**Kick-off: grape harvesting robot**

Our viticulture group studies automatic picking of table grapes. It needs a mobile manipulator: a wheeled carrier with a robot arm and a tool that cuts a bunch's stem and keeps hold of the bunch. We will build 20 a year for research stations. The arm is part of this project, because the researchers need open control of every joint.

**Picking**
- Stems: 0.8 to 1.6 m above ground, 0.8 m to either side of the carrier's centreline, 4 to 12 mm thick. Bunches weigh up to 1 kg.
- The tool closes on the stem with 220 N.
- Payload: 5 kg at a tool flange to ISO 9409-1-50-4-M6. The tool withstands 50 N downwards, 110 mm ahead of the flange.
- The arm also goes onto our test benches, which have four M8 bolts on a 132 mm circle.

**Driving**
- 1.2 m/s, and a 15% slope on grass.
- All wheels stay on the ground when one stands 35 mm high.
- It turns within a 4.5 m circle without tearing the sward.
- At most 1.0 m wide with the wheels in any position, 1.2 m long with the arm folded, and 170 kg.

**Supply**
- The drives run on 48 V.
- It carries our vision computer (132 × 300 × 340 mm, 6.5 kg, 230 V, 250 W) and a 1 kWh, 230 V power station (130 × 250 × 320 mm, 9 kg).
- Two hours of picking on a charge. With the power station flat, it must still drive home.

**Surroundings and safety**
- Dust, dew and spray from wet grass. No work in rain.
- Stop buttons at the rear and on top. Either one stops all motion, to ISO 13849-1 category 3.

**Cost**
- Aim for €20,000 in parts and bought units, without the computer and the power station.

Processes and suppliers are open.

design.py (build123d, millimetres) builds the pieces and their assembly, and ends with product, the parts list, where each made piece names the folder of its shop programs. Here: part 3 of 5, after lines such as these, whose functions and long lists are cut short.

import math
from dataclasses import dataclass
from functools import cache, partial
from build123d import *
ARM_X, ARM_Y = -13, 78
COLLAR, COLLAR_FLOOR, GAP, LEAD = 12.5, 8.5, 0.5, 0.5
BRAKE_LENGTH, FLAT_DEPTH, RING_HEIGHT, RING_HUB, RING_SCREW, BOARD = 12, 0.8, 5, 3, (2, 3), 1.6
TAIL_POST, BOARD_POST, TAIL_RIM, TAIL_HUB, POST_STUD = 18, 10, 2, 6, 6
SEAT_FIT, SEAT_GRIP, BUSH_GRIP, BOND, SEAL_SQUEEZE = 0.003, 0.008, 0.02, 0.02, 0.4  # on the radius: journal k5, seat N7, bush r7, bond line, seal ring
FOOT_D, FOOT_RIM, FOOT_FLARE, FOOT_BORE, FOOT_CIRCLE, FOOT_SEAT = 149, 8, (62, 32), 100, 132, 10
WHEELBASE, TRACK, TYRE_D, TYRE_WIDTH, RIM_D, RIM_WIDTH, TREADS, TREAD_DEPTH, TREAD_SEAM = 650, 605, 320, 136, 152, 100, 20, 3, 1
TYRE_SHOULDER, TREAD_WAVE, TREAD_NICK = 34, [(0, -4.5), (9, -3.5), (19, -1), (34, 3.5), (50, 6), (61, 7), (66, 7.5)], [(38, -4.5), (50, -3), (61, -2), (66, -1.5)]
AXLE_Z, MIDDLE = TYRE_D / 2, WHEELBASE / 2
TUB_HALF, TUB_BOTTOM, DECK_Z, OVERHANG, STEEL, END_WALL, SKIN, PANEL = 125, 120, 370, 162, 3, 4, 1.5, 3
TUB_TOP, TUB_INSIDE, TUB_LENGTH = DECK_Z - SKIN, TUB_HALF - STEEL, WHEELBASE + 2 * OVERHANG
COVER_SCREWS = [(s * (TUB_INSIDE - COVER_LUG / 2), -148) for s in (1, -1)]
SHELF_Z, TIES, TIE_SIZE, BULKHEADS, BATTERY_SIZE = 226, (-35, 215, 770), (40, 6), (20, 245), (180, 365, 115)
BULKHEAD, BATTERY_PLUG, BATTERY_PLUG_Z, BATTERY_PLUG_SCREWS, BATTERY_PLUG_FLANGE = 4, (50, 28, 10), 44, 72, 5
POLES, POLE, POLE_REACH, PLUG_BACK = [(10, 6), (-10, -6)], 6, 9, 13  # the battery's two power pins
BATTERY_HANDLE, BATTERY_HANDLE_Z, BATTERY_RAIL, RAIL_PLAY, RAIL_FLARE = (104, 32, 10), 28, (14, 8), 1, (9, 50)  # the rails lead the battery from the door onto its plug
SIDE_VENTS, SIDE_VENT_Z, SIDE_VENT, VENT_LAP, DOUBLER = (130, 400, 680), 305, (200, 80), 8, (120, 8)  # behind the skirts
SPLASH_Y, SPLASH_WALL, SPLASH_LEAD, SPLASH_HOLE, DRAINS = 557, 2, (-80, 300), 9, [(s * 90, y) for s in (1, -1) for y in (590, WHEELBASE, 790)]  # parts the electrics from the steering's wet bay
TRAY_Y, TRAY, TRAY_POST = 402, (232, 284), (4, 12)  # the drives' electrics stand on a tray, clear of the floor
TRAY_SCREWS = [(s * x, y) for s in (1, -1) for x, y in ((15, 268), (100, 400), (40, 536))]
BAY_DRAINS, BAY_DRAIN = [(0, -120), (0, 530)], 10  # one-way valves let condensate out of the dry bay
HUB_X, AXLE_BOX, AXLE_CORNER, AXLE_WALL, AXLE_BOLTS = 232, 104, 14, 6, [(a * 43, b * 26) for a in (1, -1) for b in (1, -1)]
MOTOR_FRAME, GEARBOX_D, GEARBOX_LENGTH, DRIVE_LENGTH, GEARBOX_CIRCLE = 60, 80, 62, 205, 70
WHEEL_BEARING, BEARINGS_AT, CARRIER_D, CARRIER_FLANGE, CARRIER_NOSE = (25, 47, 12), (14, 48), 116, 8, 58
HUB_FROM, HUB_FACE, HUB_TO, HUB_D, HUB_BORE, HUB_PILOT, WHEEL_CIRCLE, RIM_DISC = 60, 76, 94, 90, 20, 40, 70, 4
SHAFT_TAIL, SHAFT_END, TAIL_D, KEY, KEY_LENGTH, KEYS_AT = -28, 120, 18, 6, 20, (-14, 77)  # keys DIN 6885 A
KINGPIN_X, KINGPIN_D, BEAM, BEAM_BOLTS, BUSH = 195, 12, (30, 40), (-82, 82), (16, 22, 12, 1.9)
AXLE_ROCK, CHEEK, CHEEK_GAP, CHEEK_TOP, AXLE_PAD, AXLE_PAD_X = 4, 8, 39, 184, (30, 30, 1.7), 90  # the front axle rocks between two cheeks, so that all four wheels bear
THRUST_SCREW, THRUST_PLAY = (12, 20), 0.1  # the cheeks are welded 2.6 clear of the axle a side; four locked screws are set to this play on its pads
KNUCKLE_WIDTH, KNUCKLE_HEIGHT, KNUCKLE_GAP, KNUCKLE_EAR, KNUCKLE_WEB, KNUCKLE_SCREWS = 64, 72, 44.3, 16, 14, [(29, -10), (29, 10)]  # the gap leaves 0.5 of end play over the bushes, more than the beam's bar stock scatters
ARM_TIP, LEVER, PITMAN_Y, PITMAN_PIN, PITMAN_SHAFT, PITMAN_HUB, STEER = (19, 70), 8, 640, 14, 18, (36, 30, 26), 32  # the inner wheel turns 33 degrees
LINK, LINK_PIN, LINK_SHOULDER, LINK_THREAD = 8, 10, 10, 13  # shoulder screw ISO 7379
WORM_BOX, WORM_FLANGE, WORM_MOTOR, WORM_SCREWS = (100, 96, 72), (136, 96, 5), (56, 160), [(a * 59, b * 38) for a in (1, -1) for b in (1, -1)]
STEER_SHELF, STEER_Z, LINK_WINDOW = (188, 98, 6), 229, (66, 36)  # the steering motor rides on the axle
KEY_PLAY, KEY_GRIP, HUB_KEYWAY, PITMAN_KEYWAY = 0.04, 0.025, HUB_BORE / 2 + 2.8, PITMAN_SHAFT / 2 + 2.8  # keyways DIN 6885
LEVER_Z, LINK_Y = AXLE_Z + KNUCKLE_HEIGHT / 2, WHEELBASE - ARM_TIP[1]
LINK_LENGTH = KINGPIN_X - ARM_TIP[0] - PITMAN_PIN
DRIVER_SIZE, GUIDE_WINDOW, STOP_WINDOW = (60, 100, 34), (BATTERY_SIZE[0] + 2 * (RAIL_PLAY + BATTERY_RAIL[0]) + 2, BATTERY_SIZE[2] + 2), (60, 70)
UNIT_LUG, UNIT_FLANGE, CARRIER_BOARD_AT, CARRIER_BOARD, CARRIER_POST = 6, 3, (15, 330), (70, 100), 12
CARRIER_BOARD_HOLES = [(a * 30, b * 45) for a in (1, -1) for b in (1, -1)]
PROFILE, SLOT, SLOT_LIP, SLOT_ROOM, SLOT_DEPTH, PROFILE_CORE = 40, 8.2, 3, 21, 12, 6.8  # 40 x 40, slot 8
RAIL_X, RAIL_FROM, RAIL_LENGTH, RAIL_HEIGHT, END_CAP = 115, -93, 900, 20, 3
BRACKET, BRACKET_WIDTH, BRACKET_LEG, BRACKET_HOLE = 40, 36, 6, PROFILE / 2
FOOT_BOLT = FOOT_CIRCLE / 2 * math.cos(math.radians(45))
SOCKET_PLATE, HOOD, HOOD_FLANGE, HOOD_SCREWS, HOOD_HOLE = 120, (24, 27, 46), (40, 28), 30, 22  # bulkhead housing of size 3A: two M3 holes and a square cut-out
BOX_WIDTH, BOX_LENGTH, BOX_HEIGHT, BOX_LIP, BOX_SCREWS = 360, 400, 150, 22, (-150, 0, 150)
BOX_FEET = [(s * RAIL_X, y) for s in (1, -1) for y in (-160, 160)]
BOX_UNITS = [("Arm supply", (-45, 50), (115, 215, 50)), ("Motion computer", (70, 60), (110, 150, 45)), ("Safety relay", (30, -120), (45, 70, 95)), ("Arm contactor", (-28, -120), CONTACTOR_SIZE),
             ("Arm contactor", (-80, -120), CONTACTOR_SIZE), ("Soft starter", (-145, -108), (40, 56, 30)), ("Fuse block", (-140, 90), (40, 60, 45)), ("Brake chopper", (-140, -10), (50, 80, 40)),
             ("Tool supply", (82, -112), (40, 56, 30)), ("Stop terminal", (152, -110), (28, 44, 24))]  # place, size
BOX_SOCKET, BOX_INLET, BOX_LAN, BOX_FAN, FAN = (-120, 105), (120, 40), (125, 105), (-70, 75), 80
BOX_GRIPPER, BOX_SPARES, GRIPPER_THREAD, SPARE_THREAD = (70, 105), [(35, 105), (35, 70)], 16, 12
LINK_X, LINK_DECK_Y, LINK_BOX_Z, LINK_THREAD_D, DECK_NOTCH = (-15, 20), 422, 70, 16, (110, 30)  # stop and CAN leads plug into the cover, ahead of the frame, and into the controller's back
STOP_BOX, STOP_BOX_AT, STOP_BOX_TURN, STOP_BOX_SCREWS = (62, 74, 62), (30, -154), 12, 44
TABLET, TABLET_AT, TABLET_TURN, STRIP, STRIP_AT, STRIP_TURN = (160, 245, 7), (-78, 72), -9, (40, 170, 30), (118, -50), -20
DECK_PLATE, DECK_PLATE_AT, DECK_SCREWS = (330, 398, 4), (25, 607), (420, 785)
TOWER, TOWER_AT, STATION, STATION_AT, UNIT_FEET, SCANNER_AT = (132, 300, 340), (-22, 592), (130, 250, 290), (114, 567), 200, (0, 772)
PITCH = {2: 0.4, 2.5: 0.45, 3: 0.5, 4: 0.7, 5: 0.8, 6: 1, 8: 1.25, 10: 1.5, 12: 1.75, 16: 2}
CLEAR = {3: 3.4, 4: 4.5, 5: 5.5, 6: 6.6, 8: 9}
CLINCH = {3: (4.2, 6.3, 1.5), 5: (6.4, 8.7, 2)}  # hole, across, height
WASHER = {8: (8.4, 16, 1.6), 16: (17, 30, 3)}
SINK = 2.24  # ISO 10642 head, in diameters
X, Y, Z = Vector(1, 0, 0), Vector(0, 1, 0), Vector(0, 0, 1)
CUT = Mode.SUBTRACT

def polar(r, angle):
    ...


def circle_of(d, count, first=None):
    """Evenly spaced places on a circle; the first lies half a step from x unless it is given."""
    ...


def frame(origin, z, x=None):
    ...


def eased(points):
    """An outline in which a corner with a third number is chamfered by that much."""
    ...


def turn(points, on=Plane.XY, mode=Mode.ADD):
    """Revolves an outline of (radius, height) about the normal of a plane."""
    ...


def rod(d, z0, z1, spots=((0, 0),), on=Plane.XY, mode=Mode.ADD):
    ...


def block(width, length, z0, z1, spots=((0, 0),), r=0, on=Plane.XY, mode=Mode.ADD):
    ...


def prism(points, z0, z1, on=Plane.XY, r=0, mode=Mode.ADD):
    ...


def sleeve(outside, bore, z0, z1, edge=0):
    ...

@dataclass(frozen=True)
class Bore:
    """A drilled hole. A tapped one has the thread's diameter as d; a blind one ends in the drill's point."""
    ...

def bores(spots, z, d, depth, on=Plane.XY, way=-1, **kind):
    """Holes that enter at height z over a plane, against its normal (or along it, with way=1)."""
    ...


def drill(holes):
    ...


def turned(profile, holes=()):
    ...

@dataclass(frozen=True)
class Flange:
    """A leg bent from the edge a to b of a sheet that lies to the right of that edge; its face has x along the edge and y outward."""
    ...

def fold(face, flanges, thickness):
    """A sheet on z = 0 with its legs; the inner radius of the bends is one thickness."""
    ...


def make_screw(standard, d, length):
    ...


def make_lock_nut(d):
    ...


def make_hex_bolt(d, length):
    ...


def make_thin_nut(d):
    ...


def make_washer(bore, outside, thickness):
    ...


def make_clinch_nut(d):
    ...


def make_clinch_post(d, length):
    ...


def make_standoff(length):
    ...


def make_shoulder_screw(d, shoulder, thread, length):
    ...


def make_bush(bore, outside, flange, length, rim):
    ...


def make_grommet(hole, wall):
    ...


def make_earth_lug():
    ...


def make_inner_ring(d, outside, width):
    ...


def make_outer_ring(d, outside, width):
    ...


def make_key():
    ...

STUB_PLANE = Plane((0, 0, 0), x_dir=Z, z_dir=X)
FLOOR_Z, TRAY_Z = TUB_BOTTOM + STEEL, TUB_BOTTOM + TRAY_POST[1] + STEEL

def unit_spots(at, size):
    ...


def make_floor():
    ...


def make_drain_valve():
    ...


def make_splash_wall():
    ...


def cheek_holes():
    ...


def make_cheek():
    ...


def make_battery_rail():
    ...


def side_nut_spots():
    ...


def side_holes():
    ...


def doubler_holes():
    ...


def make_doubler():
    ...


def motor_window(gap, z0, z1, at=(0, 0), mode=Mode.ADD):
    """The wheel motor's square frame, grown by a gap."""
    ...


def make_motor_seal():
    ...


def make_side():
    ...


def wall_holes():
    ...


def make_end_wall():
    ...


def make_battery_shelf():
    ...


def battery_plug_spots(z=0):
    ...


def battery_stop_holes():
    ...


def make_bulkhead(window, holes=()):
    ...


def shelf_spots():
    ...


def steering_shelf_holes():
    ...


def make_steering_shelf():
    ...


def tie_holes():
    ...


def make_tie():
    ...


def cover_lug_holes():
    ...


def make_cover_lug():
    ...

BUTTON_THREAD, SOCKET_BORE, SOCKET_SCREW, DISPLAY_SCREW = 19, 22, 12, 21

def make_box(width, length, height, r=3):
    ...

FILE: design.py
def make_battery():
    (width, length, height), (span, reach, bar) = BATTERY_SIZE, BATTERY_HANDLE
    with BuildPart() as battery:
        block(width, height, -length, 0, [(0, height / 2)], 5, Plane.XZ)
        block(span, 2 * reach, BATTERY_HANDLE_Z - bar / 2, BATTERY_HANDLE_Z + bar / 2, r=12)  # bow handle
        block(span - 16, reach - 8, 0, height, [(0, 4 - reach / 2)], 4, mode=CUT)
        block(BATTERY_PLUG[0] + 1, BATTERY_PLUG[1] + 1, -length, BATTERY_PLUG[2] + 1 - length, [(0, BATTERY_PLUG_Z)], 4, Plane.XZ, CUT)  # its socket
        rod(POLE, -length, BATTERY_PLUG[2] + POLE_REACH + 1 - length, [(x, BATTERY_PLUG_Z + z) for x, z in POLES], Plane.XZ, CUT)
    return battery.part


def make_battery_plug():
    width, height, reach = BATTERY_PLUG
    with BuildPart() as plug:
        block(BATTERY_PLUG_SCREWS + 12, height + 4, 0, BATTERY_PLUG_FLANGE, r=3)
        block(width, height, -BULKHEAD - reach, PLUG_BACK, r=4)
        chamfer(plug.edges().group_by(Axis.Z)[0], 2)
        rod(CLEAR[3], 0, BATTERY_PLUG_FLANGE, battery_plug_spots(), mode=CUT)
        add([Pos(-x, z) * make_pole() for x, z in POLES], mode=CUT)
    return plug.part


def make_pole():
    tip = -BULKHEAD - BATTERY_PLUG[2] - POLE_REACH
    return turned([(0, tip), (POLE / 2, tip, 1), (POLE / 2, 0), (POLE / 2 + 1, 0), (POLE / 2 + 1, BATTERY_PLUG_FLANGE), (POLE / 2, BATTERY_PLUG_FLANGE), (POLE / 2, PLUG_BACK), (0, PLUG_BACK)])


def make_unit(size):
    """A cased unit with cooling ribs, on a flange with a lug at each end."""
    width, length, height = size
    with BuildPart() as unit:
        block(width, length + 4 * UNIT_LUG, 0, UNIT_FLANGE, r=3)
        block(width, length, UNIT_FLANGE, height, r=2)
        block(3, length - 30, height - 4, height, [(x, 0) for x in range(-int(width // 20) * 7, int(width // 20) * 7 + 1, 7)], mode=CUT)
        rod(CLEAR[3], 0, UNIT_FLANGE, unit_spots((0, 0), size), mode=CUT)
    return unit.part


def make_carrier_board():
    with BuildPart() as board:
        block(*CARRIER_BOARD, 0, BOARD, r=3)
        rod(3.2, 0, BOARD, CARRIER_BOARD_HOLES, mode=CUT)
    return board.part


# ---------------------------------------------------------------- carrier: wheel ends (z outward from the carrier's flange)
def make_axle_housing():
    half, inside = AXLE_BOX / 2, AXLE_BOX / 2 - AXLE_WALL
    corners = [(1, 1), (-1, 1), (-1, -1), (1, -1)]
    with BuildPart() as housing:
        with BuildSketch():
            Polygon(*eased([(a * half, b * half, AXLE_CORNER) for a, b in corners]), align=None)
            Polygon(*eased([(a * inside, b * inside, AXLE_CORNER) for a, b in corners]), align=None, mode=CUT)
            with Locations(*AXLE_BOLTS):
                Circle(7)
                Circle(CLEAR[6] / 2 + 0.2, mode=CUT)
            with Locations(*[(s * half, z) for s in (1, -1) for z in (-34, 34)], *[(y, s * half) for s in (1, -1) for y in (-24, 0, 24)]):
                Rectangle(5, 5, mode=CUT)
        extrude(amount=HUB_X - TUB_HALF)
    return housing.part


def bearing_carrier_profile():
    seat, nose, (near, far), width = WHEEL_BEARING[1] / 2 - SEAT_GRIP, CARRIER_NOSE / 2, BEARINGS_AT, WHEEL_BEARING[2]
    return [(seat, 0, LEAD), (CARRIER_D / 2, 0, LEAD), (CARRIER_D / 2, CARRIER_FLANGE, 1), (nose, CARRIER_FLANGE, 1), (nose, far + width, 1), (seat, far + width, LEAD), (seat, far), (seat - 3, far),
            (seat - 3, near + width), (seat, near + width)]


def bearing_carrier_holes():
    return bores(circle_of(GEARBOX_CIRCLE, 4), CARRIER_FLANGE, CLEAR[5], CARRIER_FLANGE) + bores(AXLE_BOLTS, CARRIER_FLANGE, CLEAR[6], CARRIER_FLANGE)


def make_bearing_carrier():
    return turned(bearing_carrier_profile(), bearing_carrier_holes())


def wheel_shaft_profile(driven):
    seat, collar = WHEEL_BEARING[0] / 2 + SEAT_FIT, BEARINGS_AT[0] - 8
    tail = [(0, SHAFT_TAIL), (TAIL_D / 2 - 0.01, SHAFT_TAIL, 1), (TAIL_D / 2 - 0.01, collar)] if driven else [(0, collar)]
    return [*tail, (15, collar, LEAD), (15, BEARINGS_AT[0]), (seat, BEARINGS_AT[0]), (seat, HUB_FROM - 1, LEAD), (HUB_BORE / 2 - 0.01, HUB_FROM - 1), (HUB_BORE / 2 - 0.01, HUB_TO - 3, LEAD),
            (6.6, HUB_TO - 3), (6.6, HUB_TO + 1), (8, HUB_TO + 2.4), (8, SHAFT_END, 1.4), (0, SHAFT_END)]


def key_seats(driven):
    """Place along the shaft and height of the floor of each keyseat, DIN 6885."""
    return [(z, d / 2 - 3.5) for z, d in zip(KEYS_AT, (TAIL_D, HUB_BORE))][not driven:]


def make_wheel_shaft(driven):
    with BuildPart() as shaft:
        turn(wheel_shaft_profile(driven))
        for z, floor in key_seats(driven):
            with BuildSketch(STUB_PLANE.offset(floor)):
                with Locations((z, 0)):
                    SlotOverall(KEY_LENGTH + 0.2, KEY - KEY_GRIP)
            extrude(amount=KEY, mode=CUT)
    return shaft.part


def bearing_spacer_profile():
    return sleeve(31, WHEEL_BEARING[0] + 0.3, BEARINGS_AT[0] + WHEEL_BEARING[2], BEARINGS_AT[1], 0.3)


def make_bearing_spacer():
    return turned(bearing_spacer_profile())


def hub_profile():
    return [(HUB_BORE / 2, HUB_FROM, LEAD), (15.5, HUB_FROM, 0.3), (15.5, HUB_FACE - 12), (HUB_D / 2, HUB_FACE - 12, 1), (HUB_D / 2, HUB_FACE, LEAD), (HUB_PILOT / 2, HUB_FACE), (HUB_PILOT / 2, HUB_TO, 1), (HUB_BORE / 2, HUB_TO, LEAD)]


def hub_holes():
    return bores(circle_of(WHEEL_CIRCLE, 4), HUB_FACE, 8, 12, tap=True)


def make_hub():
    with BuildPart() as hub:
        turn(hub_profile())
        block(HUB_KEYWAY, KEY + KEY_PLAY, HUB_FROM, HUB_TO, [(HUB_KEYWAY / 2, 0)], mode=CUT)
        drill(hub_holes())
    return hub.part


def rim_holes():
    return bores(circle_of(WHEEL_CIRCLE, 4), HUB_FACE + RIM_DISC, CLEAR[8], RIM_DISC)


def make_rim():
    middle, r, half = TRACK / 2 - HUB_X, RIM_D / 2, RIM_WIDTH / 2
    with BuildPart() as rim:
        turn([(HUB_PILOT / 2 + 0.1, HUB_FACE), (r - 2, HUB_FACE), (r - 2, middle - half - 2), (r + 10, middle - half - 2), (r + 10, middle - half), (r, middle - half), (r, middle + half), (r + 10, middle + half),
              (r + 10, middle + half + 2), (r - 2, middle + half + 2), (r - 2, HUB_FACE + RIM_DISC), (HUB_PILOT / 2 + 0.1, HUB_FACE + RIM_DISC)])
        rod(8, r - 18, r - 1, [(middle + 28, 0)], STUB_PLANE)  # the tyre's valve
        drill(rim_holes())
    return rim.part


def tyre_section(inset):
    r, half, bead, root, round_r = TYRE_D / 2 - inset, TYRE_WIDTH / 2 - inset, RIM_WIDTH / 2 - inset, RIM_D / 2, TYRE_SHOULDER - inset
    centre = Vector(math.sqrt((r - round_r) ** 2 - (half - round_r) ** 2), half - round_r)
    shoulder = [centre.normalized() * r, *(centre + Vector(*polar(round_r, angle)) for angle in (60, 122))]
    with BuildSketch(Plane.XZ) as section:
        with BuildLine():
            wall = [(shoulder[2].X, shoulder[2].Y), (root + 11, bead), (root, bead)]
            Polyline(*wall, *[(x, -z) for x, z in wall[::-1]])
            ThreePointArc(shoulder[0], (r, 0), (shoulder[0].X, -shoulder[0].Y))
            for s in (1, -1):
                ThreePointArc(*[(p.X, s * p.Y) for p in shoulder])
        make_face()
    return section.sketch


def tread_groove(line):
    """A groove through places (across, degrees round) on the tread."""
    section, cuts = tyre_section(0).face(), []
    for z, angle in line:
        outward = Vector(*polar(1, angle))
        at = outward * max(v.X for v in section.intersect(Edge.make_line((0, 0, z), (TYRE_D, 0, z))).vertices()) + Z * z
        up, round_way = (at - outward * TYRE_D / 3).normalized(), Z.cross(outward)
        cuts.append(Wire.make_polygon([at + up * h + round_way * w for h, w in ((-TREAD_DEPTH, -1.6), (-TREAD_DEPTH, 1.6), (4, 3), (4, -3))]))
    return Solid.make_loft(cuts)


def make_tyre():
    other_side = lambda line: [(-z, angle) for z, angle in line]
    grooves = [tread_groove(line) for line in (other_side(TREAD_WAVE[:0:-1]) + TREAD_WAVE, TREAD_NICK, other_side(TREAD_NICK))]
    with BuildPart() as tyre:
        revolve(tyre_section(0), Axis.Z)
        revolve(tyre_section(9), Axis.Z, mode=CUT)
        turn(sleeve(TYRE_D + 2, TYRE_D - 2 * TREAD_SEAM, -TREAD_SEAM / 2, TREAD_SEAM / 2), mode=CUT)  # the mould's seam round the crown
        add([Rot(0, 0, 360 / TREADS * (k + 0.5)) * groove for k in range(TREADS) for groove in grooves], mode=CUT)
    return tyre.part


def gearbox_threads():
    return bores(circle_of(GEARBOX_CIRCLE, 4), 0, 5, 10, tap=True)


def make_wheel_motor():
    with BuildPart() as motor:
        turn([(0, -DRIVE_LENGTH), (MOTOR_FRAME / 2 - 1, -DRIVE_LENGTH, 3), (MOTOR_FRAME / 2 - 1, -GEARBOX_LENGTH), (GEARBOX_D / 2, -GEARBOX_LENGTH, 2), (GEARBOX_D / 2, 0, LEAD),
              (WHEEL_BEARING[1] / 2 - 0.02, 0), (WHEEL_BEARING[1] / 2 - 0.02, 3, LEAD), (17.03, 3), (17.03, SHAFT_TAIL), (20.1, SHAFT_TAIL), (20.1, SHAFT_TAIL - 4), (0, SHAFT_TAIL - 4)])
        motor_window(0, 45 - DRIVE_LENGTH, -GEARBOX_LENGTH)
        drill(gearbox_threads())
    return motor.part


def make_wheel_motor_output():
    with BuildPart() as output:
        turn([(0, SHAFT_TAIL - 3.9), (20, SHAFT_TAIL - 3.9), (20, SHAFT_TAIL - 0.1), (17, SHAFT_TAIL - 0.1), (17, 3), (TAIL_D / 2, 3, LEAD), (TAIL_D / 2, SHAFT_TAIL - 1), (0, SHAFT_TAIL - 1)])
        block(TAIL_D / 2 + 2.8, KEY + 0.04, SHAFT_TAIL - 1, 3, [((TAIL_D / 2 + 2.8) / 2, 0)], mode=CUT)
    return output.part


# ---------------------------------------------------------------- carrier: steering
def beam_holes():
    return (bores([(s * KINGPIN_X, 0) for s in (1, -1)], BEAM[1] / 2, BUSH[0], BEAM[1], ream=True) + bores([(0, 0)], BEAM[0] / 2, BUSH[0], BEAM[0], Plane.XZ, ream=True)
            + bores([(x, 0) for x in BEAM_BOLTS], BEAM[1] / 2, 8, 18, tap=True, blind=True))


def make_beam():
    with BuildPart() as beam:
        block(2 * KINGPIN_X + BEAM[0], BEAM[0], -BEAM[1] / 2, BEAM[1] / 2)
        drill(beam_holes())
    return beam.part


def beam_spacer_profile():
    high = STEER_Z - STEER_SHELF[2] - AXLE_Z - BEAM[1] / 2
    return [(CLEAR[8] / 2, 0), (BEAM[0] / 2, 0, 0.3), (BEAM[0] / 2, high, 0.3), (CLEAR[8] / 2, high)]


def make_beam_spacer():
    return turned(beam_spacer_profile())


def knuckle_outline():
    face, top, gap = HUB_X - KINGPIN_X, KNUCKLE_HEIGHT / 2, KNUCKLE_GAP / 2
    with BuildSketch(Plane.XZ) as outline:
        Polygon((-KNUCKLE_EAR, -top), (face, -top), (face, top), (-KNUCKLE_EAR, top), align=None)
        with Locations((face - KNUCKLE_WEB - top, 0)):
            RectangleRounded(2 * top, 2 * gap, 1.5, mode=CUT)
    return outline.sketch


def knuckle_holes():
    return (bores([(0, 0)], KNUCKLE_HEIGHT / 2, KINGPIN_D, KNUCKLE_HEIGHT, ream=True) + bores(KNUCKLE_SCREWS, KNUCKLE_HEIGHT / 2, 6, 14, tap=True, blind=True)
            + bores(circle_of(GEARBOX_CIRCLE, 4), HUB_X - KINGPIN_X, 5, 9, Plane.YZ, tap=True, blind=True))


def make_knuckle():
    with BuildPart() as knuckle:
        extrude(knuckle_outline(), amount=KNUCKLE_WIDTH / 2, both=True)
        drill(knuckle_holes())
    return knuckle.part


def lever(eyes, thickness):
    """A plate drawn tight round eyes (x, y, radius), which are given counter-clockwise."""
    def outward(a, b):
        return math.degrees(math.atan2(b[1] - a[1], b[0] - a[0]) - math.acos((a[2] - b[2]) / math.dist(a[:2], b[:2])))

    def rim(eye, angle):
        return Vector(*eye[:2]) + Vector(*polar(eye[2], angle))

    with BuildSketch() as outline:
        with BuildLine():
            for before, eye, after in zip([eyes[-1], *eyes], eyes, [*eyes[1:], eyes[0]]):
                come, go = outward(before, eye), outward(eye, after)
                ThreePointArc(rim(eye, come), rim(eye, come + (go - come) % 360 / 2), rim(eye, go))
                Line(rim(eye, go), rim(after, go))
        make_face()
    extrude(outline.sketch, amount=thickness, dir=Z)


def steering_arm_holes():
    return bores([(-ARM_TIP[0], -ARM_TIP[1])], LEVER, 8, LEVER, tap=True) + bores([(0, 0)], LEVER, KINGPIN_D, LEVER, ream=True) + bores(KNUCKLE_SCREWS, LEVER, CLEAR[6], LEVER)


def make_steering_arm():
    with BuildPart() as arm:
        lever([(0, 0, 16), (-ARM_TIP[0], -ARM_TIP[1], 11), *[(x, y, 7.5) for x, y in KNUCKLE_SCREWS]], LEVER)
        drill(steering_arm_holes())
    return arm.part


def pitman_holes():
    return bores([(s * PITMAN_PIN, LINK_Y - PITMAN_Y) for s in (-1, 1)], LEVER, 8, LEVER, tap=True)


def make_pitman():
    with BuildPart() as pitman:
        lever([(0, 0, 24), *[(s * PITMAN_PIN, LINK_Y - PITMAN_Y, 11) for s in (-1, 1)]], LEVER)
        rod(PITMAN_HUB[1] + 0.4, 0, LEVER, mode=CUT)
        drill(pitman_holes())
    return pitman.part


def pitman_hub_profile():
    (outside, spigot, length), bore = PITMAN_HUB, PITMAN_SHAFT / 2
    return [(bore, 0, LEAD), (spigot / 2, 0, LEAD), (spigot / 2, LEVER), (outside / 2, LEVER), (outside / 2, length, LEAD), (bore, length, LEAD)]


def make_pitman_hub():
    with BuildPart() as hub:
        turn(pitman_hub_profile())
        block(PITMAN_KEYWAY, KEY + KEY_PLAY, 0, PITMAN_HUB[2], [(PITMAN_KEYWAY / 2, 0)], mode=CUT)
    return hub.part


def link_holes():
    return bores([(0, 0), (LINK_LENGTH, 0)], LINK, LINK_PIN + 2, LINK, ream=True)


def make_link():
    with BuildPart() as link:
        lever([(0, 0, 12), (LINK_LENGTH, 0, 12)], LINK)
        drill(link_holes())
    return link.part

def make_worm_motor():
    (width, length, height), flange, (d, reach) = WORM_BOX, WORM_FLANGE[2], WORM_MOTOR
    with BuildPart() as motor:
        block(*WORM_FLANGE[:2], 0, flange, r=6)
        block(width, length, flange, height, r=6)
        turn([(0, 0), (d / 2, 0), (d / 2, reach, 4), (0, reach)], Plane((20, 0, 40), z_dir=Y))
        rod(PITMAN_SHAFT + 4.06, 0, 40, mode=CUT)
        rod(CLEAR[6], 0, flange, WORM_SCREWS, mode=CUT)
    return motor.part


def worm_shaft_threads():
    return bores([(0, 0)], LEVER_Z + 0.3 - STEER_Z, 6, 12, way=1, tap=True)


def make_worm_shaft():
    end, shoulder = LEVER_Z + 0.3 - STEER_Z, LEVER_Z + PITMAN_HUB[2] - STEER_Z
    with BuildPart() as shaft:
        turn([(0, end), (PITMAN_SHAFT / 2 - 0.01, end, LEAD), (PITMAN_SHAFT / 2 - 0.01, shoulder), (PITMAN_SHAFT / 2 + 2, shoulder), (PITMAN_SHAFT / 2 + 2, 39.9), (0, 39.9)])
        block(5, KEY, end + 1, shoulder, [(PITMAN_SHAFT / 2, 0)])  # its key
        drill(worm_shaft_threads())
    return shaft.part


# ---------------------------------------------------------------- frame
def slot_outline(face):
    """A T-slot that opens toward +y in a face at that height."""
    right = [(SLOT / 2, face + 1), (SLOT / 2, face - SLOT_LIP), (SLOT_ROOM / 2, face - SLOT_LIP), (SLOT_ROOM / 2, face - SLOT_DEPTH + 5), (SLOT_ROOM / 2 - 5, face - SLOT_DEPTH)]
    return right + [(-x, y) for x, y in right[::-1]]


def make_profile(length, holes=()):
    with BuildPart() as rail:
        with BuildSketch():
            RectangleRounded(PROFILE, PROFILE, 3)
            with PolarLocations(0, 4):
                Polygon(*slot_outline(PROFILE / 2), align=None, mode=CUT)
            with GridLocations(PROFILE - 9.5, PROFILE - 9.5, 2, 2):
                RectangleRounded(5, 5, 1, mode=CUT)
            Circle(PROFILE_CORE / 2, mode=CUT)
        extrude(amount=length / 2, both=True)
        if holes:
            drill(holes)
    return rail.part


def cross_holes(places):
    return [Bore(Vector(0, PROFILE / 2, z), -Y, CLEAR[8], PROFILE) for z in places]


def base_rail_holes():
    return cross_holes((-RAIL_X, RAIL_X))


def arm_rail_holes():
    return cross_holes((ARM_X - FOOT_BOLT, ARM_X + FOOT_BOLT))


def deck_rail_holes():
    places = [RAIL_FROM + RAIL_LENGTH / 2 - y for y in TIES]
    return [Bore(Vector(0, RAIL_HEIGHT - SLOT_DEPTH, z), -Y, CLEAR[6], RAIL_HEIGHT - SLOT_DEPTH) for z in places] + [Bore(Vector(0, RAIL_HEIGHT, z), -Y, 11.5, SLOT_LIP + 0.5) for z in places]


def make_deck_rail():
    with BuildPart() as rail:
        with BuildSketch():
            with Locations((0, RAIL_HEIGHT / 2)):
                RectangleRounded(PROFILE, RAIL_HEIGHT, 1.5)
                with GridLocations(PROFILE - 9.5, 1, 2, 1):
                    RectangleRounded(5, RAIL_HEIGHT - 5, 1, mode=CUT)
            Polygon(*slot_outline(RAIL_HEIGHT), align=None, mode=CUT)
            with Locations((0, (RAIL_HEIGHT - SLOT_DEPTH) / 2)), GridLocations(PROFILE / 2 - 3, 1, 2, 1):
                RectangleRounded(4, 3.2, 1, mode=CUT)
        extrude(amount=RAIL_LENGTH / 2, both=True)
        drill(deck_rail_holes())
    return rail.part


def make_end_cap():
    with BuildPart() as cap:
        block(PROFILE, PROFILE, 0, END_CAP, r=3)
        chamfer(cap.edges().group_by(Axis.Z)[-1], 1)
        root, crest = PROFILE_CORE / 2 - 0.4, PROFILE_CORE / 2 + 0.04
        turn([(0, -10), *[p for z in (-10, -7, -4) for p in ((root, z), (crest, z + 2), (crest, z + 2.6), (root, z + 2.6))], (root, 0), (0, 0)])  # barbed plug
    return cap.part


def make_deck_cap():
    with BuildPart() as cap:
        block(PROFILE, RAIL_HEIGHT, 0, END_CAP, r=1.5)
        block(5.06, RAIL_HEIGHT - 5, -8, 0, [(s * (PROFILE - 9.5) / 2, 0) for s in (1, -1)], 1)
    return cap.part


def bracket_holes():
    return [Bore(Vector(BRACKET_HOLE, 0, BRACKET_LEG), -Z, CLEAR[8], BRACKET_LEG), Bore(Vector(BRACKET_LEG, 0, BRACKET_HOLE), -X, CLEAR[8], BRACKET_LEG)]


def make_bracket():
    with BuildPart() as bracket:
        prism([(0, 0, 1), (BRACKET, 0), (BRACKET, BRACKET_LEG), (BRACKET_LEG, BRACKET), (0, BRACKET)], -BRACKET_WIDTH / 2, BRACKET_WIDTH / 2, Plane.XZ)
        block(BRACKET, BRACKET_WIDTH - 8, BRACKET_LEG, BRACKET, [(BRACKET_LEG + BRACKET / 2, 0)], mode=CUT)
        drill(bracket_holes())
    return bracket.part


def slot_nut_threads():
    return bores([(0, 0)], -GAP, 8, SLOT_LIP + 5 - GAP, tap=True)


def make_slot_nut():
    """Under the profile's face, which is z = 0; x runs along the slot."""
    right = [(SLOT / 2 - 0.2, -GAP), (SLOT / 2 - 0.2, -SLOT_LIP), (8.5, -SLOT_LIP), (8.5, -SLOT_LIP - 5, 1)]
    with BuildPart() as nut:
        prism(right + [(-p[0], *p[1:]) for p in right[::-1]], -9, 9, Plane.YZ)
        drill(slot_nut_threads())
    return nut.part


def hood_spots(x=0, y=0):
    return [(x + s * HOOD_SCREWS / 2, y) for s in (1, -1)]


def socket_plate_holes():
    return bores(hood_spots(), STEEL, 3, STEEL, tap=True)


def make_socket_plate():
    with BuildPart() as plate:
        block(SOCKET_PLATE, SOCKET_PLATE, 0, STEEL, r=6)
        rod(CLEAR[8], 0, STEEL, circle_of(FOOT_CIRCLE, 4), mode=CUT)
        block(HOOD_HOLE, HOOD_HOLE, 0, STEEL, r=2, mode=CUT)
        drill(socket_plate_holes())
    return plate.part


def make_heavy_socket():
    with BuildPart() as socket:
        block(*HOOD_FLANGE, 0, 3, r=3)
        block(*HOOD[:2], 3, 14, r=3)
        block(22, 14, 10, 34, [(0, HOOD[1] / 2 + 7.2)], 3)  # locking lever
        block(18, 6, 6, 14, [(0, HOOD[1] / 2)])
        rod(CLEAR[3], 0, 3, hood_spots(), mode=CUT)
    return socket.part


def make_heavy_plug(angled):
    outlet = Plane((0, -HOOD[1] / 2, 32), z_dir=-Y) if angled else Plane.XY.offset(HOOD[2])
    with BuildPart() as plug:
        block(*HOOD[:2], 14, HOOD[2], r=3)
        chamfer(plug.edges().group_by(Axis.Z)[-1], 2)
        turn([(0, 0), (9, 0), (9, 5), (11, 5, 1), (11, 20, 3), (0, 20)], outlet)
    return plug.part


# ---------------------------------------------------------------- controller and deck
BOX_FLAT = (BOX_WIDTH / 2 - 3 * SKIN, BOX_LENGTH / 2 - 2 * SKIN)
BOX_FRONT = Plane((0, -BOX_LENGTH / 2, 0), x_dir=X, z_dir=-Y)
BOX_BACK = Plane((0, BOX_LENGTH / 2, 0), x_dir=-X, z_dir=Y)
LID_SCREW_Z, LID_PLAY, LID_HOLE, FAN_SCREWS, EARTH_STUD, LID_STUD = BOX_HEIGHT - 14, 0.3, 12, 71.5, (80, -60), (130, 150)


def fan_spots():
    return [(-BOX_FAN[0] + x, BOX_FAN[1] + z) for x, z in circle_of(FAN_SCREWS * math.sqrt(2), 4)]


def inlet_spots(x=0, z=0):
    return [(x + s * 20, z) for s in (1, -1)]


def link_spots():
    return [(-x, LINK_BOX_Z) for x in LINK_X]


def tray_sheet():
    w, l = BOX_FLAT
    high, on_wall = BOX_HEIGHT - 3 * SKIN - GAP, lambda spots: [(w - x, z - 2 * SKIN) for x, z in spots]
    with BuildSketch() as floor:
        Rectangle(2 * w, 2 * l)
        with Locations(*BOX_FEET):
            Circle(CLEAR[8] / 2, mode=CUT)
    with BuildSketch() as front:
        Rectangle(2 * w, high, align=Align.MIN)
        for spots, d in ((hood_spots(*BOX_SOCKET), CLEAR[3]), ([BOX_LAN], BUTTON_THREAD + 0.4), ([BOX_GRIPPER], GRIPPER_THREAD + 0.4), (BOX_SPARES, SPARE_THREAD + 0.4)):
            with Locations(*on_wall(spots)):
                Circle(d / 2, mode=CUT)
        with Locations(*on_wall([BOX_SOCKET])):
            RectangleRounded(HOOD_HOLE, HOOD_HOLE, 2, mode=CUT)
        with Locations(*on_wall([BOX_INLET])):
            RectangleRounded(28, 48, 2, mode=CUT)
    with BuildSketch() as back:
        Rectangle(2 * w, high, align=Align.MIN)
        with Locations(*on_wall([(s * BOX_FAN[0], BOX_FAN[1]) for s in (1, -1)])), GridLocations(8, 1, 7, 1):
            SlotOverall(62, 5, rotation=90, mode=CUT)
        for spots, d in ((fan_spots(), CLEAR[4]), (link_spots(), LINK_THREAD_D + 0.4)):
            with Locations(*on_wall(spots)):
                Circle(d / 2, mode=CUT)
    with BuildSketch() as side:
        Rectangle(2 * l - 8, high - SKIN, align=Align.MIN)
    return floor.sketch, [Flange((s * w, s * (l - 4)), (s * w, -s * (l - 4)), 90, side.sketch) for s in (1, -1)] + [Flange((w, -l), (-w, -l), 90, front.sketch), Flange((-w, l), (w, l), 90, back.sketch)]


def lid_screw_holes(x, d):
    return [Bore(Vector(s * x, y, LID_SCREW_Z), -X * s, d, SKIN) for s in (1, -1) for y in BOX_SCREWS]


def tray_nut_holes():
    """Each leads from the screw's side to the face that bears its clinch nut."""
    return (lid_screw_holes(BOX_WIDTH / 2 - SKIN, CLINCH[3][0]) + bores([p for _, at, size in BOX_UNITS for p in unit_spots(at, size)], SKIN, CLINCH[3][0], SKIN)
            + bores(inlet_spots(*BOX_INLET), 0, CLINCH[3][0], SKIN, BOX_FRONT))


def tray_holes():
    return tray_nut_holes() + bores([EARTH_STUD], SKIN, CLEAR[4], SKIN)


def make_tray():
    with BuildPart() as tray:
        fold(*tray_sheet(), SKIN)
        drill(tray_holes())
    return tray.part


def stop_box_spots():
    return [(STOP_BOX_AT[0] + x, STOP_BOX_AT[1] + y) for x, y in circle_of(STOP_BOX_SCREWS, 2, STOP_BOX_TURN + 90)]


def lid_sheet():
    w, l = BOX_WIDTH / 2 - 2 * SKIN + LID_PLAY, BOX_LENGTH / 2
    with BuildSketch() as top:
        Rectangle(2 * w, 2 * l)
        with Locations(*stop_box_spots(), LID_STUD):
            Circle(CLEAR[4] / 2, mode=CUT)
        with Locations(STOP_BOX_AT):
            Circle(LID_HOLE / 2, mode=CUT)
    with BuildSketch() as lip:
        Rectangle(2 * l, BOX_LIP - 2 * SKIN, align=Align.MIN)
        with Locations(*[(l + y, BOX_HEIGHT - 2 * SKIN - LID_SCREW_Z) for y in BOX_SCREWS]):
            Circle(CLEAR[4] / 2, mode=CUT)
    return top.sketch, [Flange((s * w, s * l), (s * w, -s * l), -90, lip.sketch) for s in (1, -1)]


def make_lid():
    with BuildPart() as lid:
        fold(*lid_sheet(), SKIN)
    return lid.part


def fan_threads():
    return bores(circle_of(FAN_SCREWS * math.sqrt(2), 4), 0, 4, 10, way=1, tap=True)


def make_fan():
    with BuildPart() as fan:
        block(FAN, FAN, 0, 25, r=4)
        turn(sleeve(FAN - 4, 34, 0, 25), mode=CUT)
        with PolarLocations(0, 7):
            block(FAN / 2 - 16, 3, 4, 21, [(FAN / 4 + 7.5, 0)])
        drill(fan_threads())
    return fan.part


def make_inlet():
    with BuildPart() as inlet:
        block(50, 54, 0, 3, r=5)
        block(27, 47, -26, 0, r=2)
        block(20, 14, -12, 3, [(0, -12)], 2, mode=CUT)
        block(18, 12, 3, 6, [(0, 14)], 1)  # its rocker
        rod(CLEAR[3], 0, 3, inlet_spots(), mode=CUT)
    return inlet.part


def make_bulkhead_socket(d):
    return turned([(0, -20), (d / 2, -20), (d / 2, 0), (d / 2 + 2.5, 0), (d / 2 + 2.5, 4, 1), (d / 2 - 1.5, 4), (d / 2 - 1.5, 14, 1), (0, 14)])


def stop_base_threads():
    return bores(circle_of(STOP_BOX_SCREWS, 2, 90), 0, 4, 8, way=1, tap=True)


def make_stop_base():
    with BuildPart() as base:
        block(STOP_BOX[0] - 1, STOP_BOX[1] - 1, 0, STOP_BOX[2] - 26, r=6)
        rod(LID_HOLE + 4, 0, 3, mode=CUT)  # cable entry
        drill(stop_base_threads())
    return base.part


def make_stop_lid():
    with BuildPart() as lid:
        block(*STOP_BOX[:2], STOP_BOX[2] - 26, STOP_BOX[2], r=6)
        fillet(lid.edges().group_by(Axis.Z)[-1], 3)
        turn([(0, STOP_BOX[2]), (15, STOP_BOX[2]), (14, STOP_BOX[2] + 7), (0, STOP_BOX[2] + 7)])
        rod(7, STOP_BOX[2] - 6, STOP_BOX[2], [(a * (STOP_BOX[0] / 2 - 8), b * (STOP_BOX[1] / 2 - 8)) for a in (1, -1) for b in (1, -1)], mode=CUT)
    return lid.part


def make_mushroom():
    z = STOP_BOX[2] + 7
    return turned([(0, z), (9, z), (9, z + 5), (19, z + 6, 1), (19, z + 15, 3), (9, z + 17), (0, z + 17)])


def make_socket_strip():
    with BuildPart() as strip:
        block(*STRIP[:2], 0, STRIP[2], r=8)
        fillet(strip.edges().group_by(Axis.Z)[-1], 4)
        block(22, 24, STRIP[2] - 2, STRIP[2], [(0, y) for y in (-50, -15, 20)], 3, mode=CUT)
        block(14, 20, STRIP[2], STRIP[2] + 3, [(0, 60)], 2)
    return strip.part


def feet_threads(pitch):
    return bores([(0, s * pitch / 2) for s in (1, -1)], 0, 4, 10, way=1, tap=True)


def deck_plate_holes():
    spots = [(x, y + s * pitch / 2) for (x, y), pitch in ((TOWER_AT, UNIT_FEET), (STATION_AT, UNIT_FEET), (SCANNER_AT, UNIT_FEET / 5)) for s in (1, -1)]
    return bores(spots, 0, CLEAR[4], DECK_PLATE[2], way=1, sink=SINK * 4)


def make_deck_plate():
    with BuildPart() as plate:
        block(*DECK_PLATE[:2], 0, DECK_PLATE[2], [DECK_PLATE_AT], 12)
        block(DECK_NOTCH[0], 2 * DECK_NOTCH[1], 0, DECK_PLATE[2], [(0, DECK_PLATE_AT[1] - DECK_PLATE[1] / 2)], 8, mode=CUT)  # over the cover's sockets
        rod(CLEAR[8], 0, DECK_PLATE[2], [(s * RAIL_X, y) for s in (1, -1) for y in DECK_SCREWS], mode=CUT)
        drill(deck_plate_holes())
    return plate.part


def make_tower():
    width, length, height = TOWER
    with BuildPart() as tower:
        block(width, height, -length / 2, length / 2, [(0, height / 2)], 6, Plane.XZ)
        block(width - 30, 4, -length / 2, 3 - length / 2, [(0, 40 + 12 * k) for k in range(12)], on=Plane.XZ, mode=CUT)  # vents
        drill(feet_threads(UNIT_FEET))
    return tower.part


def make_station():
    width, length, height = STATION
    with BuildPart() as station:
        block(length, height, -width / 2, width / 2 - 24, [(0, height / 2)], 12, Plane.YZ)
        prism([(-70, height), (-56, height), (-56, height + 16), (56, height + 16), (56, height), (70, height), (70, height + 28, 8), (-70, height + 28, 8)], -12, 12, Plane.YZ)
        block(24, 46, length / 2, length / 2 + 14, [(6, height - 32)], 5, Plane.XZ)  # outlet with its plug
        rod(14, length / 2, length / 2 + 4, [(10, height - 78)], Plane.XZ)
        drill(feet_threads(UNIT_FEET))
    return station.part


def make_station_end():
    width, length, height = STATION
    with BuildPart() as end:
        block(length, height, width / 2 - 24, width / 2, [(0, height / 2)], 12, Plane.YZ)
        fillet(end.edges().group_by(Axis.X)[-1], 6)
    return end.part


def make_scanner():
    with BuildPart() as scanner:
        block(56, 56, 0, 40, r=6)
        turn([(0, 40), (26, 40), (23, 72, 3), (0, 72)])
        drill(feet_threads(UNIT_FEET / 5))
    return scanner.part


# ---------------------------------------------------------------- the parts list, filled as the robot is put together
PIECES, SHAPES, PLACES, BODIES, JOINS, ORDER, JOINTS, COUPLES, DRIVES, STOPS, SPRINGS = {}, {}, {}, {"carrier": []}, [], [], [], [], [], [], []
WHITE, BLACK, BLUE, SILVER, DARK = "#e9e7e2 paint", "#1d1c1b paint", "#1c2c8c rubber", "aluminium", "#232426 plastic"
CAST, BAR, SHEET, MILD, SHAFT, GEAR = "aluminium A356", "aluminium 6061-T6", "steel DC01", "mild steel S235", "steel C45", "case-hardening steel 16MnCr5"
SCREW_NAMES = {"ISO4762": "Cap screw", "ISO7380": "Button screw", "ISO10642": "Countersunk screw", "TAPPING": "Tapping screw"}
OVER = Rot(180, 0, 0)


def female(holes):
    return [{"male": False, "d": h.d, "pitch": h.pitch, "from": list(h.at), "to": list(h.at + h.along * h.depth)} for h in holes if h.tap]


def thread(male, d, z0, z1, pitch=None):
    return [{"male": male, "d": d, "pitch": pitch or PITCH[d], "from": [0, 0, z0], "to": [0, 0, z1]}]


def made(name, shape, material, finish, holes=(), threads=(), **more):
    threads = female(holes) + list(threads)
    PIECES[name], SHAPES[name] = {"folder": name.lower().replace(" ", "_"), "material": material, "finish": finish, **({"threads": threads} if threads else {}), **more}, shape
    return name


def bought(name, shape, title, material=None, finish=None, grams=None, threads=None, **more):
    given = {"bought": title, "material": material, "finish": finish, "grams": grams, "threads": threads, **more}
    PIECES[name], SHAPES[name] = {key: value for key, value in given.items() if value}, shape
    return name


def copy(piece, place, body):
    PLACES.setdefault(piece, []).append(place)
    name = f"{piece}-{len(PLACES[piece])}"
    BODIES.setdefault(body, []).append(name)
    return name


def copies(piece):
    shape = SHAPES[piece]()
    return [place * shape for place in PLACES[piece]]


def point(place, *at):
    return (place * Pos(*at)).position


def heading(place, way):
    return point(place, way) - place.position


def join(a, b, kind):
    JOINS.append([a, b, kind])


def hinge(name, on, moves, place, way=Z, **more):
    JOINTS.append({"name": name, "type": "hinge", "on": on, "moves": moves, "at": list(place.position), "axis": list(heading(place, way)), **more})


class Bench:
    """A run of assembly steps. Places and directions are given in its own frame; a named one is built aside as a group."""

    def __init__(self, name=None, place=Location(), body="carrier", steps=None):
        self.name, self.place, self.body, self.steps = name, place, body, [] if steps is None else steps

    def at(self, place, body=None):
        return Bench(self.name, self.place * place, body or self.body, self.steps)

    def put(self, names, way=None, travel=0, **how):
        self.steps.append({"put": list(names), **({"from": [round(v, 6) for v in heading(self.place, way)], "travel": travel} if way is not None else {}), **how})
        return names

    def copy(self, piece, place=Location(), body=None):
        return copy(piece, self.place * place, body or self.body)

    def fit(self, piece, place=Location(), way=None, travel=0, body=None, **how):
        return self.put([self.copy(piece, place, body)], way, travel, **how)[0]

    def each(self, piece, places, way, travel):
        return self.put([self.copy(piece, place) for place in places], way, travel)

    def take(self, group, way=None, travel=0, **how):
        ORDER.append({"group": group.name, "steps": group.steps})
        self.put(["@" + group.name], way, travel, **how)

    def screws(self, standard, d, length, holes, travel=0, aside=None, plated=False):
        """Every screw without a lock nut is set with medium thread locker."""
        size = f"{d}x{length}" if standard == "TAPPING" else f"M{d}x{length}"
        piece = bought(f"{SCREW_NAMES[standard]} {size}" + " plated" * plated, partial(make_screw, standard, d, length), f"{standard} {size}", finish="zinc steel" if plated else None)
        ways = {tuple(round(v, 6) for v in hole.along): [] for hole in holes}
        for hole in holes:
            ways[tuple(round(v, 6) for v in hole.along)].append(frame(hole.at, -hole.along))
        for way, places in ways.items():
            if aside is None:
                self.each(piece, places, -Vector(way), travel or length + 8)
            else:
                self.put([self.copy(piece, place) for place in places], path=[list(heading(self.place, -Vector(way) * travel)), list(aside)])

    def standoffs(self, length, spots, z, way):
        piece = bought(f"Standoff M3x{length}", partial(make_standoff, length), f"hex standoff M3 x {length}, male and female", "brass C360", "brass",
                       threads=thread(True, 3, 0, -POST_STUD) + thread(False, 3, length, length - POST_STUD - 1))
        return self.each(piece, [frame((x, y, z), way, X) for x, y in spots], way, 30)

    def grommet(self, hole, wall, place, plate):
        piece = bought(f"Grommet {hole} x {wall}", partial(make_grommet, hole, wall), f"push-in cable grommet for a {hole} mm hole", "TPE", "black rubber")
        join(self.fit(piece, place, Z, 12), plate, "snap")

    def clinch_nuts(self, d, spots, way, plate):
        """Pressed into the face that looks that way."""
        piece = bought(f"Clinch nut M{d}", partial(make_clinch_nut, d), f"CLINCH M{d}")
        for nut in self.each(piece, [frame(at, way) for at in spots], way, 12):
            join(nut, plate, "press")

    def clinch_posts(self, d, length, places, plate):
        for post in self.each(bought("Clinch standoff" + f" M{d}" * (d != 3), partial(make_clinch_post, d, length), f"STANDOFF M{d}x{length}"), places, -Z, 15):
            join(post, plate, "press")

    def earth_stud(self):
        """A screw of its own through the sheet; the nut draws the lug onto a toothed washer, which bites through the paint."""
        self.screws("ISO7380", 4, 10, seats([(0, 0)], -SKIN, 1))
        self.fit(bought("Toothed lock washer", partial(make_washer, 4.3, 8, 0.5), "toothed lock washer DIN 6798 A M4", "spring steel", "zinc steel"), Location(), Z, 15)
        self.fit(bought("Earth lug", make_earth_lug, "ring lug M4 for the earth wire", "copper", "tin"), Pos(0, 0, 0.5), Z, 15)
        self.lock_nuts(4, [Pos(0, 0, 1.3)], Z)

    def lock_nuts(self, d, places, way):
        return self.each(bought(f"Lock nut M{d}", partial(make_lock_nut, d), f"ISO10511 M{d}"), places, way, 40)

    def washers(self, d, places, way):
        return self.each(bought(f"Washer M{d}", partial(make_washer, *WASHER[d]), f"ISO7089 M{d}"), places, way, 40)

    def bearing(self, size, z, way, travel, turns_with):
        number = {(25, 37, 7): 6805, (17, 26, 5): 6803, (10, 19, 5): 6800, (25, 47, 12): 6005}[size]
        outer = self.copy(bought(f"Bearing {number} outer ring", partial(make_outer_ring, *size), f"BEARING {number}"), Pos(0, 0, z))
        inner = self.copy(bought(f"Bearing {number} inner ring", partial(make_inner_ring, *size), f"BEARING {number}"), Pos(0, 0, z), turns_with)
        return self.put([outer, inner], way, travel)


def seats(spots, z, way=-1, on=Plane.XY):
    """Where screw heads bear."""
    return bores(spots, z, 0, 0, on, way)


# ---------------------------------------------------------------- putting it together: carrier
def build_wheel_end(name, place, body, wheel, driven):
    """Carrier, bearings and shaft; returns the group."""
    end = Bench(name, place, body)
    carrier = end.fit(made("Bearing carrier", make_bearing_carrier, BAR, "#1d1c1b anodised aluminium"))
    near = end.bearing(WHEEL_BEARING, BEARINGS_AT[0], -Z, 40, wheel)
    piece = made("Drive shaft" if driven else "Stub shaft", partial(make_wheel_shaft, driven), SHAFT, "steel", threads=thread(True, 16, SHAFT_END, HUB_TO + 2))
    shaft = end.fit(piece, Location(), -Z, 130, wheel)
    end.fit(made("Bearing spacer", make_bearing_spacer, MILD, "steel"), Location(), Z, 110, wheel)
    far = end.bearing(WHEEL_BEARING, BEARINGS_AT[1], Z, 90, wheel)
    for outer, inner in (near, far):
        join(outer, carrier, "press"), join(inner, shaft, "press")
    for z, floor in key_seats(driven):
        join(end.fit(bought("Key", make_key, "parallel key DIN 6885 A 6 x 6 x 20", SHAFT, "steel"), frame((floor, 0, z), X, Z), X, 70, wheel), shaft, "press")
    return end


def mount_wheel(shop, place, wheel):
    title, on = "scooter wheel, 320 x 136 tyre on a 6 inch steel rim", shop.at(place, wheel)
    on.fit(made("Hub", make_hub, SHAFT, "zinc steel", hub_holes()), Location(), Z, 70)
    on.washers(16, [Pos(0, 0, HUB_TO)], Z)
    on.lock_nuts(16, [Pos(0, 0, HUB_TO + WASHER[16][2])], Z)
    rim = on.copy(bought("Rim", make_rim, title, MILD, BLACK, 1150))
    tyre = copy(bought("Tyre", make_tyre, title, "rubber NR", "#3b3935 rubber", 2200), frame(point(place, 0, 0, TRACK / 2 - HUB_X), X, Y), wheel)
    on.put([rim, tyre], Z, 140)
    on.screws("ISO4762", 8, 16, rim_holes(), 60)
    return [wheel, tyre]


def build_tub(shop):
    tub, sides = Bench("tub"), []  # welded in a jig, with tight seams round the electrics, then powder coated
    floor = tub.fit(made("Floor", make_floor, MILD, BLACK), Pos(0, 0, TUB_BOTTOM))
    tub.clinch_posts(*TRAY_POST, [Pos(*at, TUB_BOTTOM) for at in TRAY_SCREWS], floor)
    for name, s in (("right side", 1), ("left side", -1)):
        bench, upright = Bench(name), lambda thickness, x: frame((s * x - thickness * (s < 0), 0, 0), X, Y)
        sides.append(bench.fit(made("Side plate", make_side, MILD, BLACK, side_holes()), upright(STEEL, TUB_INSIDE)))
        bench.clinch_nuts(5, [(s * TUB_INSIDE, *at) for at in side_nut_spots()], -X * s, sides[-1])
        doubler = bench.fit(made("Axle doubler", make_doubler, MILD, BLACK, doubler_holes()), upright(DOUBLER[1], TUB_INSIDE - DOUBLER[1]), -X * s, 20)
        join(doubler, sides[-1], "weld"), join(doubler, floor, "weld")
        tub.take(bench, X * s, 60)
    across = [floor, tub.fit(made("Battery shelf", make_battery_shelf, MILD, BLACK), Pos(0, 0, SHELF_Z - STEEL), Z, 160)]
    for s in (1, -1):
        place = Pos(s * (BATTERY_SIZE[0] / 2 + RAIL_PLAY), END_WALL - OVERHANG, SHELF_Z + BATTERY_RAIL[1] * (s < 0)) * Rot(0, 90 - 90 * s, 0)
        join(tub.fit(made("Battery rail", make_battery_rail, MILD, BLACK), place, Z, 160), across[1], "weld")
    across += [tub.fit(made("Axle cheek", make_cheek, MILD, BLACK, cheek_holes()), frame((0, WHEELBASE + y, 0), -Y, X), Z, 260) for y in (-CHEEK_GAP / 2, CHEEK_GAP / 2 + CHEEK)]  # their holes are reamed and tapped in line after welding, through the front wall
    across.append(tub.fit(made("Splash wall", make_splash_wall, MILD, BLACK), SPLASH, Z, 260))
    for piece in across[2:]:
        join(piece, floor, "weld")
    for name, y, window, holes in (("Battery guide", BULKHEADS[0], GUIDE_WINDOW, ()), ("Battery stop", BULKHEADS[1] + BULKHEAD, STOP_WINDOW, battery_stop_holes())):
        across.append(tub.fit(made(name, partial(make_bulkhead, window, holes), MILD, BLACK, holes), frame((0, y, SHELF_Z), -Y, X), Z, 160))
    across += [tub.fit(made("Tie", make_tie, MILD, BLACK, tie_holes()), Pos(0, y, TUB_TOP - TIE_SIZE[1]), Z, 30) for y in TIES]
    made("End wall", make_end_wall, MILD, BLACK, wall_holes())
    across += [tub.at(end).fit("End wall", Pos(0, 0, -END_WALL), Z, 40) for end in (REAR_END, FRONT_END)]
    for piece in across:
        for side in sides:
            join(piece, side, "weld")
    for at, side in zip(COVER_SCREWS, sides):
        join(tub.fit(made("Cover lug", make_cover_lug, MILD, BLACK, cover_lug_holes()), Pos(*at, TUB_TOP - TIE_SIZE[1]), Z, 30), side, "weld")
    shop.take(tub)
    shop.at(SPLASH).grommet(SPLASH_HOLE, SPLASH_WALL, Pos(*SPLASH_LEAD, SPLASH_WALL), across[4])
    for valve in shop.each(bought("Drain valve", make_drain_valve, f"push-in duckbill drain valve for a {BAY_DRAIN} mm hole", "silicone", "black rubber"), [Pos(*at, FLOOR_Z) for at in BAY_DRAINS], Z, 15):
        join(valve, floor, "snap")
    bought("Motor seal", make_motor_seal, "EPDM edge seal, joined to a frame for a 60 mm motor", "rubber EPDM", "black rubber")
    bought("Vent filter", partial(make_box, *(v + 2 * VENT_LAP for v in SIDE_VENT), 2, 20), "water-repellent filter fleece with an adhesive rim", "felt", "#303030 rubber")
    for s, side in zip((1, -1), sides):
        for fleece in shop.each("Vent filter", [frame((s * TUB_HALF, y, SIDE_VENT_Z), X * s, Y) for y in SIDE_VENTS if y < SPLASH_Y], X * s, 10):
            join(fleece, side, "glue")
        join(shop.fit("Motor seal", frame((s * TUB_HALF, 0, AXLE_Z), X * s, Y), X * s, 10), side, "glue")
    return across[1]


def build_front_axle(shop):
    axle, stack = Bench("front axle", Pos(0, WHEELBASE, AXLE_Z), "front axle"), CHEEK_GAP + 2 * CHEEK
    beam = axle.fit(made("Axle beam", make_beam, BAR, SILVER, beam_holes()))
    bought("Kingpin bush", partial(make_bush, KINGPIN_D, *BUSH), "flanged bronze bush 12 x 16 x 12", "sintered bronze", "bronze")
    bought("Axle pad", partial(make_box, *AXLE_PAD), "dry slide plate 30 x 30, bronze and PTFE on a steel back", SHEET, "bronze")  # they take a wheel's push into the thrust screws
    for way in (Z, -Z):
        for bush in axle.each("Kingpin bush", [frame(X * s * KINGPIN_X + way * BEAM[1] / 2, way) for s in (1, -1)], way, 20):
            join(bush, beam, "press")
    for way in (Y, -Y):
        join(axle.fit("Kingpin bush", frame(way * BEAM[0] / 2, way), way, 20), beam, "press")
        for pad in axle.each("Axle pad", [frame(X * s * AXLE_PAD_X + way * BEAM[0] / 2, way, X) for s in (1, -1)], way, 10):
            join(pad, beam, "glue")
    shop.take(axle, X, 380)
    pivot = shop.at(axle.place * frame((0, 0, 0), Y, X))
    pivot.fit(bought("Axle pivot", partial(make_shoulder_screw, KINGPIN_D, stack, 10, 16), f"shoulder screw ISO 7379, 12 x {stack}, M10", "alloy steel 42CrMo4", "blackened steel",
                     threads=thread(True, 10, -stack, -stack - 16)), Pos(0, 0, stack / 2), Z, 80)
    pivot.lock_nuts(10, [Pos(0, 0, -stack / 2) * OVER], -Z)
    (d, length), tip = THRUST_SCREW, BEAM[0] / 2 + AXLE_PAD[2] + THRUST_PLAY
    bolt, nut = bought("Thrust screw", partial(make_hex_bolt, d, length), f"ISO4017 M{d}x{length}", finish="zinc steel"), bought(f"Thin nut M{d}", partial(make_thin_nut, d), f"ISO4035 M{d}")
    for way in (Y, -Y):  # the tips are faced flat; each is set with a feeler gauge, from above, and locked
        for piece, out in ((nut, CHEEK_GAP / 2 + CHEEK), (bolt, tip + length)):
            shop.at(axle.place).each(piece, [frame(X * s * AXLE_PAD_X + way * out, way, X) for s in (1, -1)], way, 22)
    hinge("front axle", "carrier", axle.body, pivot.place, range=[-AXLE_ROCK, AXLE_ROCK], holds_by="load")
    STOPS.extend({"joint": "front axle", "at": s * AXLE_ROCK, "between": [beam, f"Side plate-{k}"]} for k, s in ((1, -1), (2, 1)))


def build_steering_drive(shop):
    """Gear motor, shelf and pitman arm go in as one through the front wall, and are bolted onto the axle."""
    drive, title = Bench("steering drive", Pos(0, PITMAN_Y, STEER_Z), "front axle"), "steering gear motor, brushless 48 V 200 W, helical stage and worm gearbox of size 40, 150:1, absolute encoder"
    drive.fit(made("Steering shelf", make_steering_shelf, MILD, BLACK, steering_shelf_holes()), Pos(0, 0, -STEER_SHELF[2]))
    motor = drive.put([drive.copy(bought("Steering motor", make_worm_motor, title, "aluminium A380", "#55585c paint", 3900)),
                       drive.copy(bought("Steering motor shaft", make_worm_shaft, title, SHAFT, "steel", 200, female(worm_shaft_threads())), body="pitman")], Z, 50)
    drive.screws("ISO7380", 6, 12, seats(WORM_SCREWS, WORM_FLANGE[2]))
    pitman = Bench("pitman", Pos(0, PITMAN_Y, LEVER_Z), "pitman")
    join(pitman.fit(made("Pitman arm", make_pitman, MILD, "zinc steel", pitman_holes())), pitman.fit(made("Pitman hub", make_pitman_hub, MILD, "zinc steel"), Location(), Z, 15), "weld")
    drive.take(pitman, -Z, 40)
    below = drive.at(Pos(0, 0, LEVER_Z - STEER_Z) * OVER, "pitman")
    below.fit(bought("Shaft washer", partial(make_washer, 6.4, 25, 2), "large washer M6 x 25 x 2", MILD, "zinc steel"), Location(), Z, 20)
    below.screws("ISO4762", 6, 12, seats([(0, 0)], 2))
    axle = shop.at(drive.place, drive.body)
    axle.each(made("Beam spacer", make_beam_spacer, BAR, SILVER), [Pos(*at, AXLE_Z + BEAM[1] / 2 - STEER_Z) for at in shelf_spots()], Z, 200)
    shop.take(drive, path=[[0, 0, 43], [0, 260, 0]])
    axle.screws("ISO4762", 8, 65, seats(shelf_spots(), 0))
    hinge("steer", drive.body, "pitman", pitman.place, range=[-STEER, STEER])
    DRIVES.append({"joint": "steer", "by": motor, "rated": 45, "peak": 90, "speed": 110})  # no brake: the worm holds it

def build_steering(shop):
    build_front_axle(shop)
    build_steering_drive(shop)
    loops, ends = [], []
    for s, side in ((1, "right"), (-1, "left")):
        pivot = Pos(s * KINGPIN_X, WHEELBASE, AXLE_Z) * Rot(0, 0, 90 - 90 * s)
        corner = shop.at(pivot, f"{side} knuckle")
        hinge(f"{side} kingpin", "front axle", corner.body, pivot)
        corner.fit(made("Knuckle", make_knuckle, BAR, "#1d1c1b anodised aluminium", knuckle_holes()), Location(), X, 50)
        top = KNUCKLE_HEIGHT / 2 + LEVER
        corner.fit(made("Steering arm", make_steering_arm, MILD, "zinc steel", steering_arm_holes()), Pos(0, 0, top - LEVER) if s > 0 else Pos(0, 0, top) * OVER, X, 70)
        corner.screws("ISO4762", 6, 20, seats(KNUCKLE_SCREWS, top))
        stack = KNUCKLE_HEIGHT + LEVER
        corner.fit(bought("Kingpin", partial(make_shoulder_screw, KINGPIN_D, stack, 10, 16), "shoulder screw ISO 7379, 12 x 80, M10", "alloy steel 42CrMo4", "blackened steel",
                          threads=thread(True, 10, -stack, -stack - 16)), Pos(0, 0, top), Z, 100)
        corner.lock_nuts(10, [Pos(0, 0, -KNUCKLE_HEIGHT / 2) * OVER], -Z)
        link, link_z = Bench(f"{side} link", Pos(s * PITMAN_PIN, LINK_Y, LEVER_Z + LEVER) * Rot(0, 0, 90 - 90 * s), f"{side} link"), LINK_SHOULDER - LINK - 0.2
        bar = link.fit(made("Steering link", make_link, MILD, "zinc steel"), Pos(0, 0, link_z))
        bought("Link bush", partial(make_bush, LINK_PIN, LINK_PIN + 2, 18, LINK, 1.7), "flanged bronze bush 10 x 12 x 8", "sintered bronze", "bronze")
        for bush in link.each("Link bush", [Pos(x, 0, link_z) * OVER for x in (0, LINK_LENGTH)], -Z, 12):
            join(bush, bar, "press")
        shop.take(link, X * s, 200)
        bought("Link pin", partial(make_shoulder_screw, LINK_PIN, LINK_SHOULDER, 8, LINK_THREAD), "shoulder screw ISO 7379, 10 x 10, M8", "alloy steel 42CrMo4", "blackened steel",
               threads=thread(True, 8, -LINK_SHOULDER, -LINK_SHOULDER - LINK_THREAD))
        for x, body in ((0, "pitman"), (LINK_LENGTH, corner.body)):
            shop.at(link.place, body).fit("Link pin", Pos(x, 0, LINK_SHOULDER), Z, 30)
        hinge(f"{side} link", "pitman", link.body, link.place)
        loops.append({"between": [link.body, corner.body], "at": list(point(link.place, LINK_LENGTH, 0, 0)), "axis": [0, 0, 1]})
        place, wheel = frame((s * HUB_X, WHEELBASE, AXLE_Z), X * s, Y), f"front {side} wheel"
        shop.take(build_wheel_end(f"front {side} end", place, corner.body, wheel, False), X * s, 40)
        shop.at(place, corner.body).screws("ISO4762", 5, 16, bearing_carrier_holes()[:4])
        hinge(wheel, corner.body, wheel, Pos(place.position), -X)
        ends.append((place, wheel))
    return ends, loops
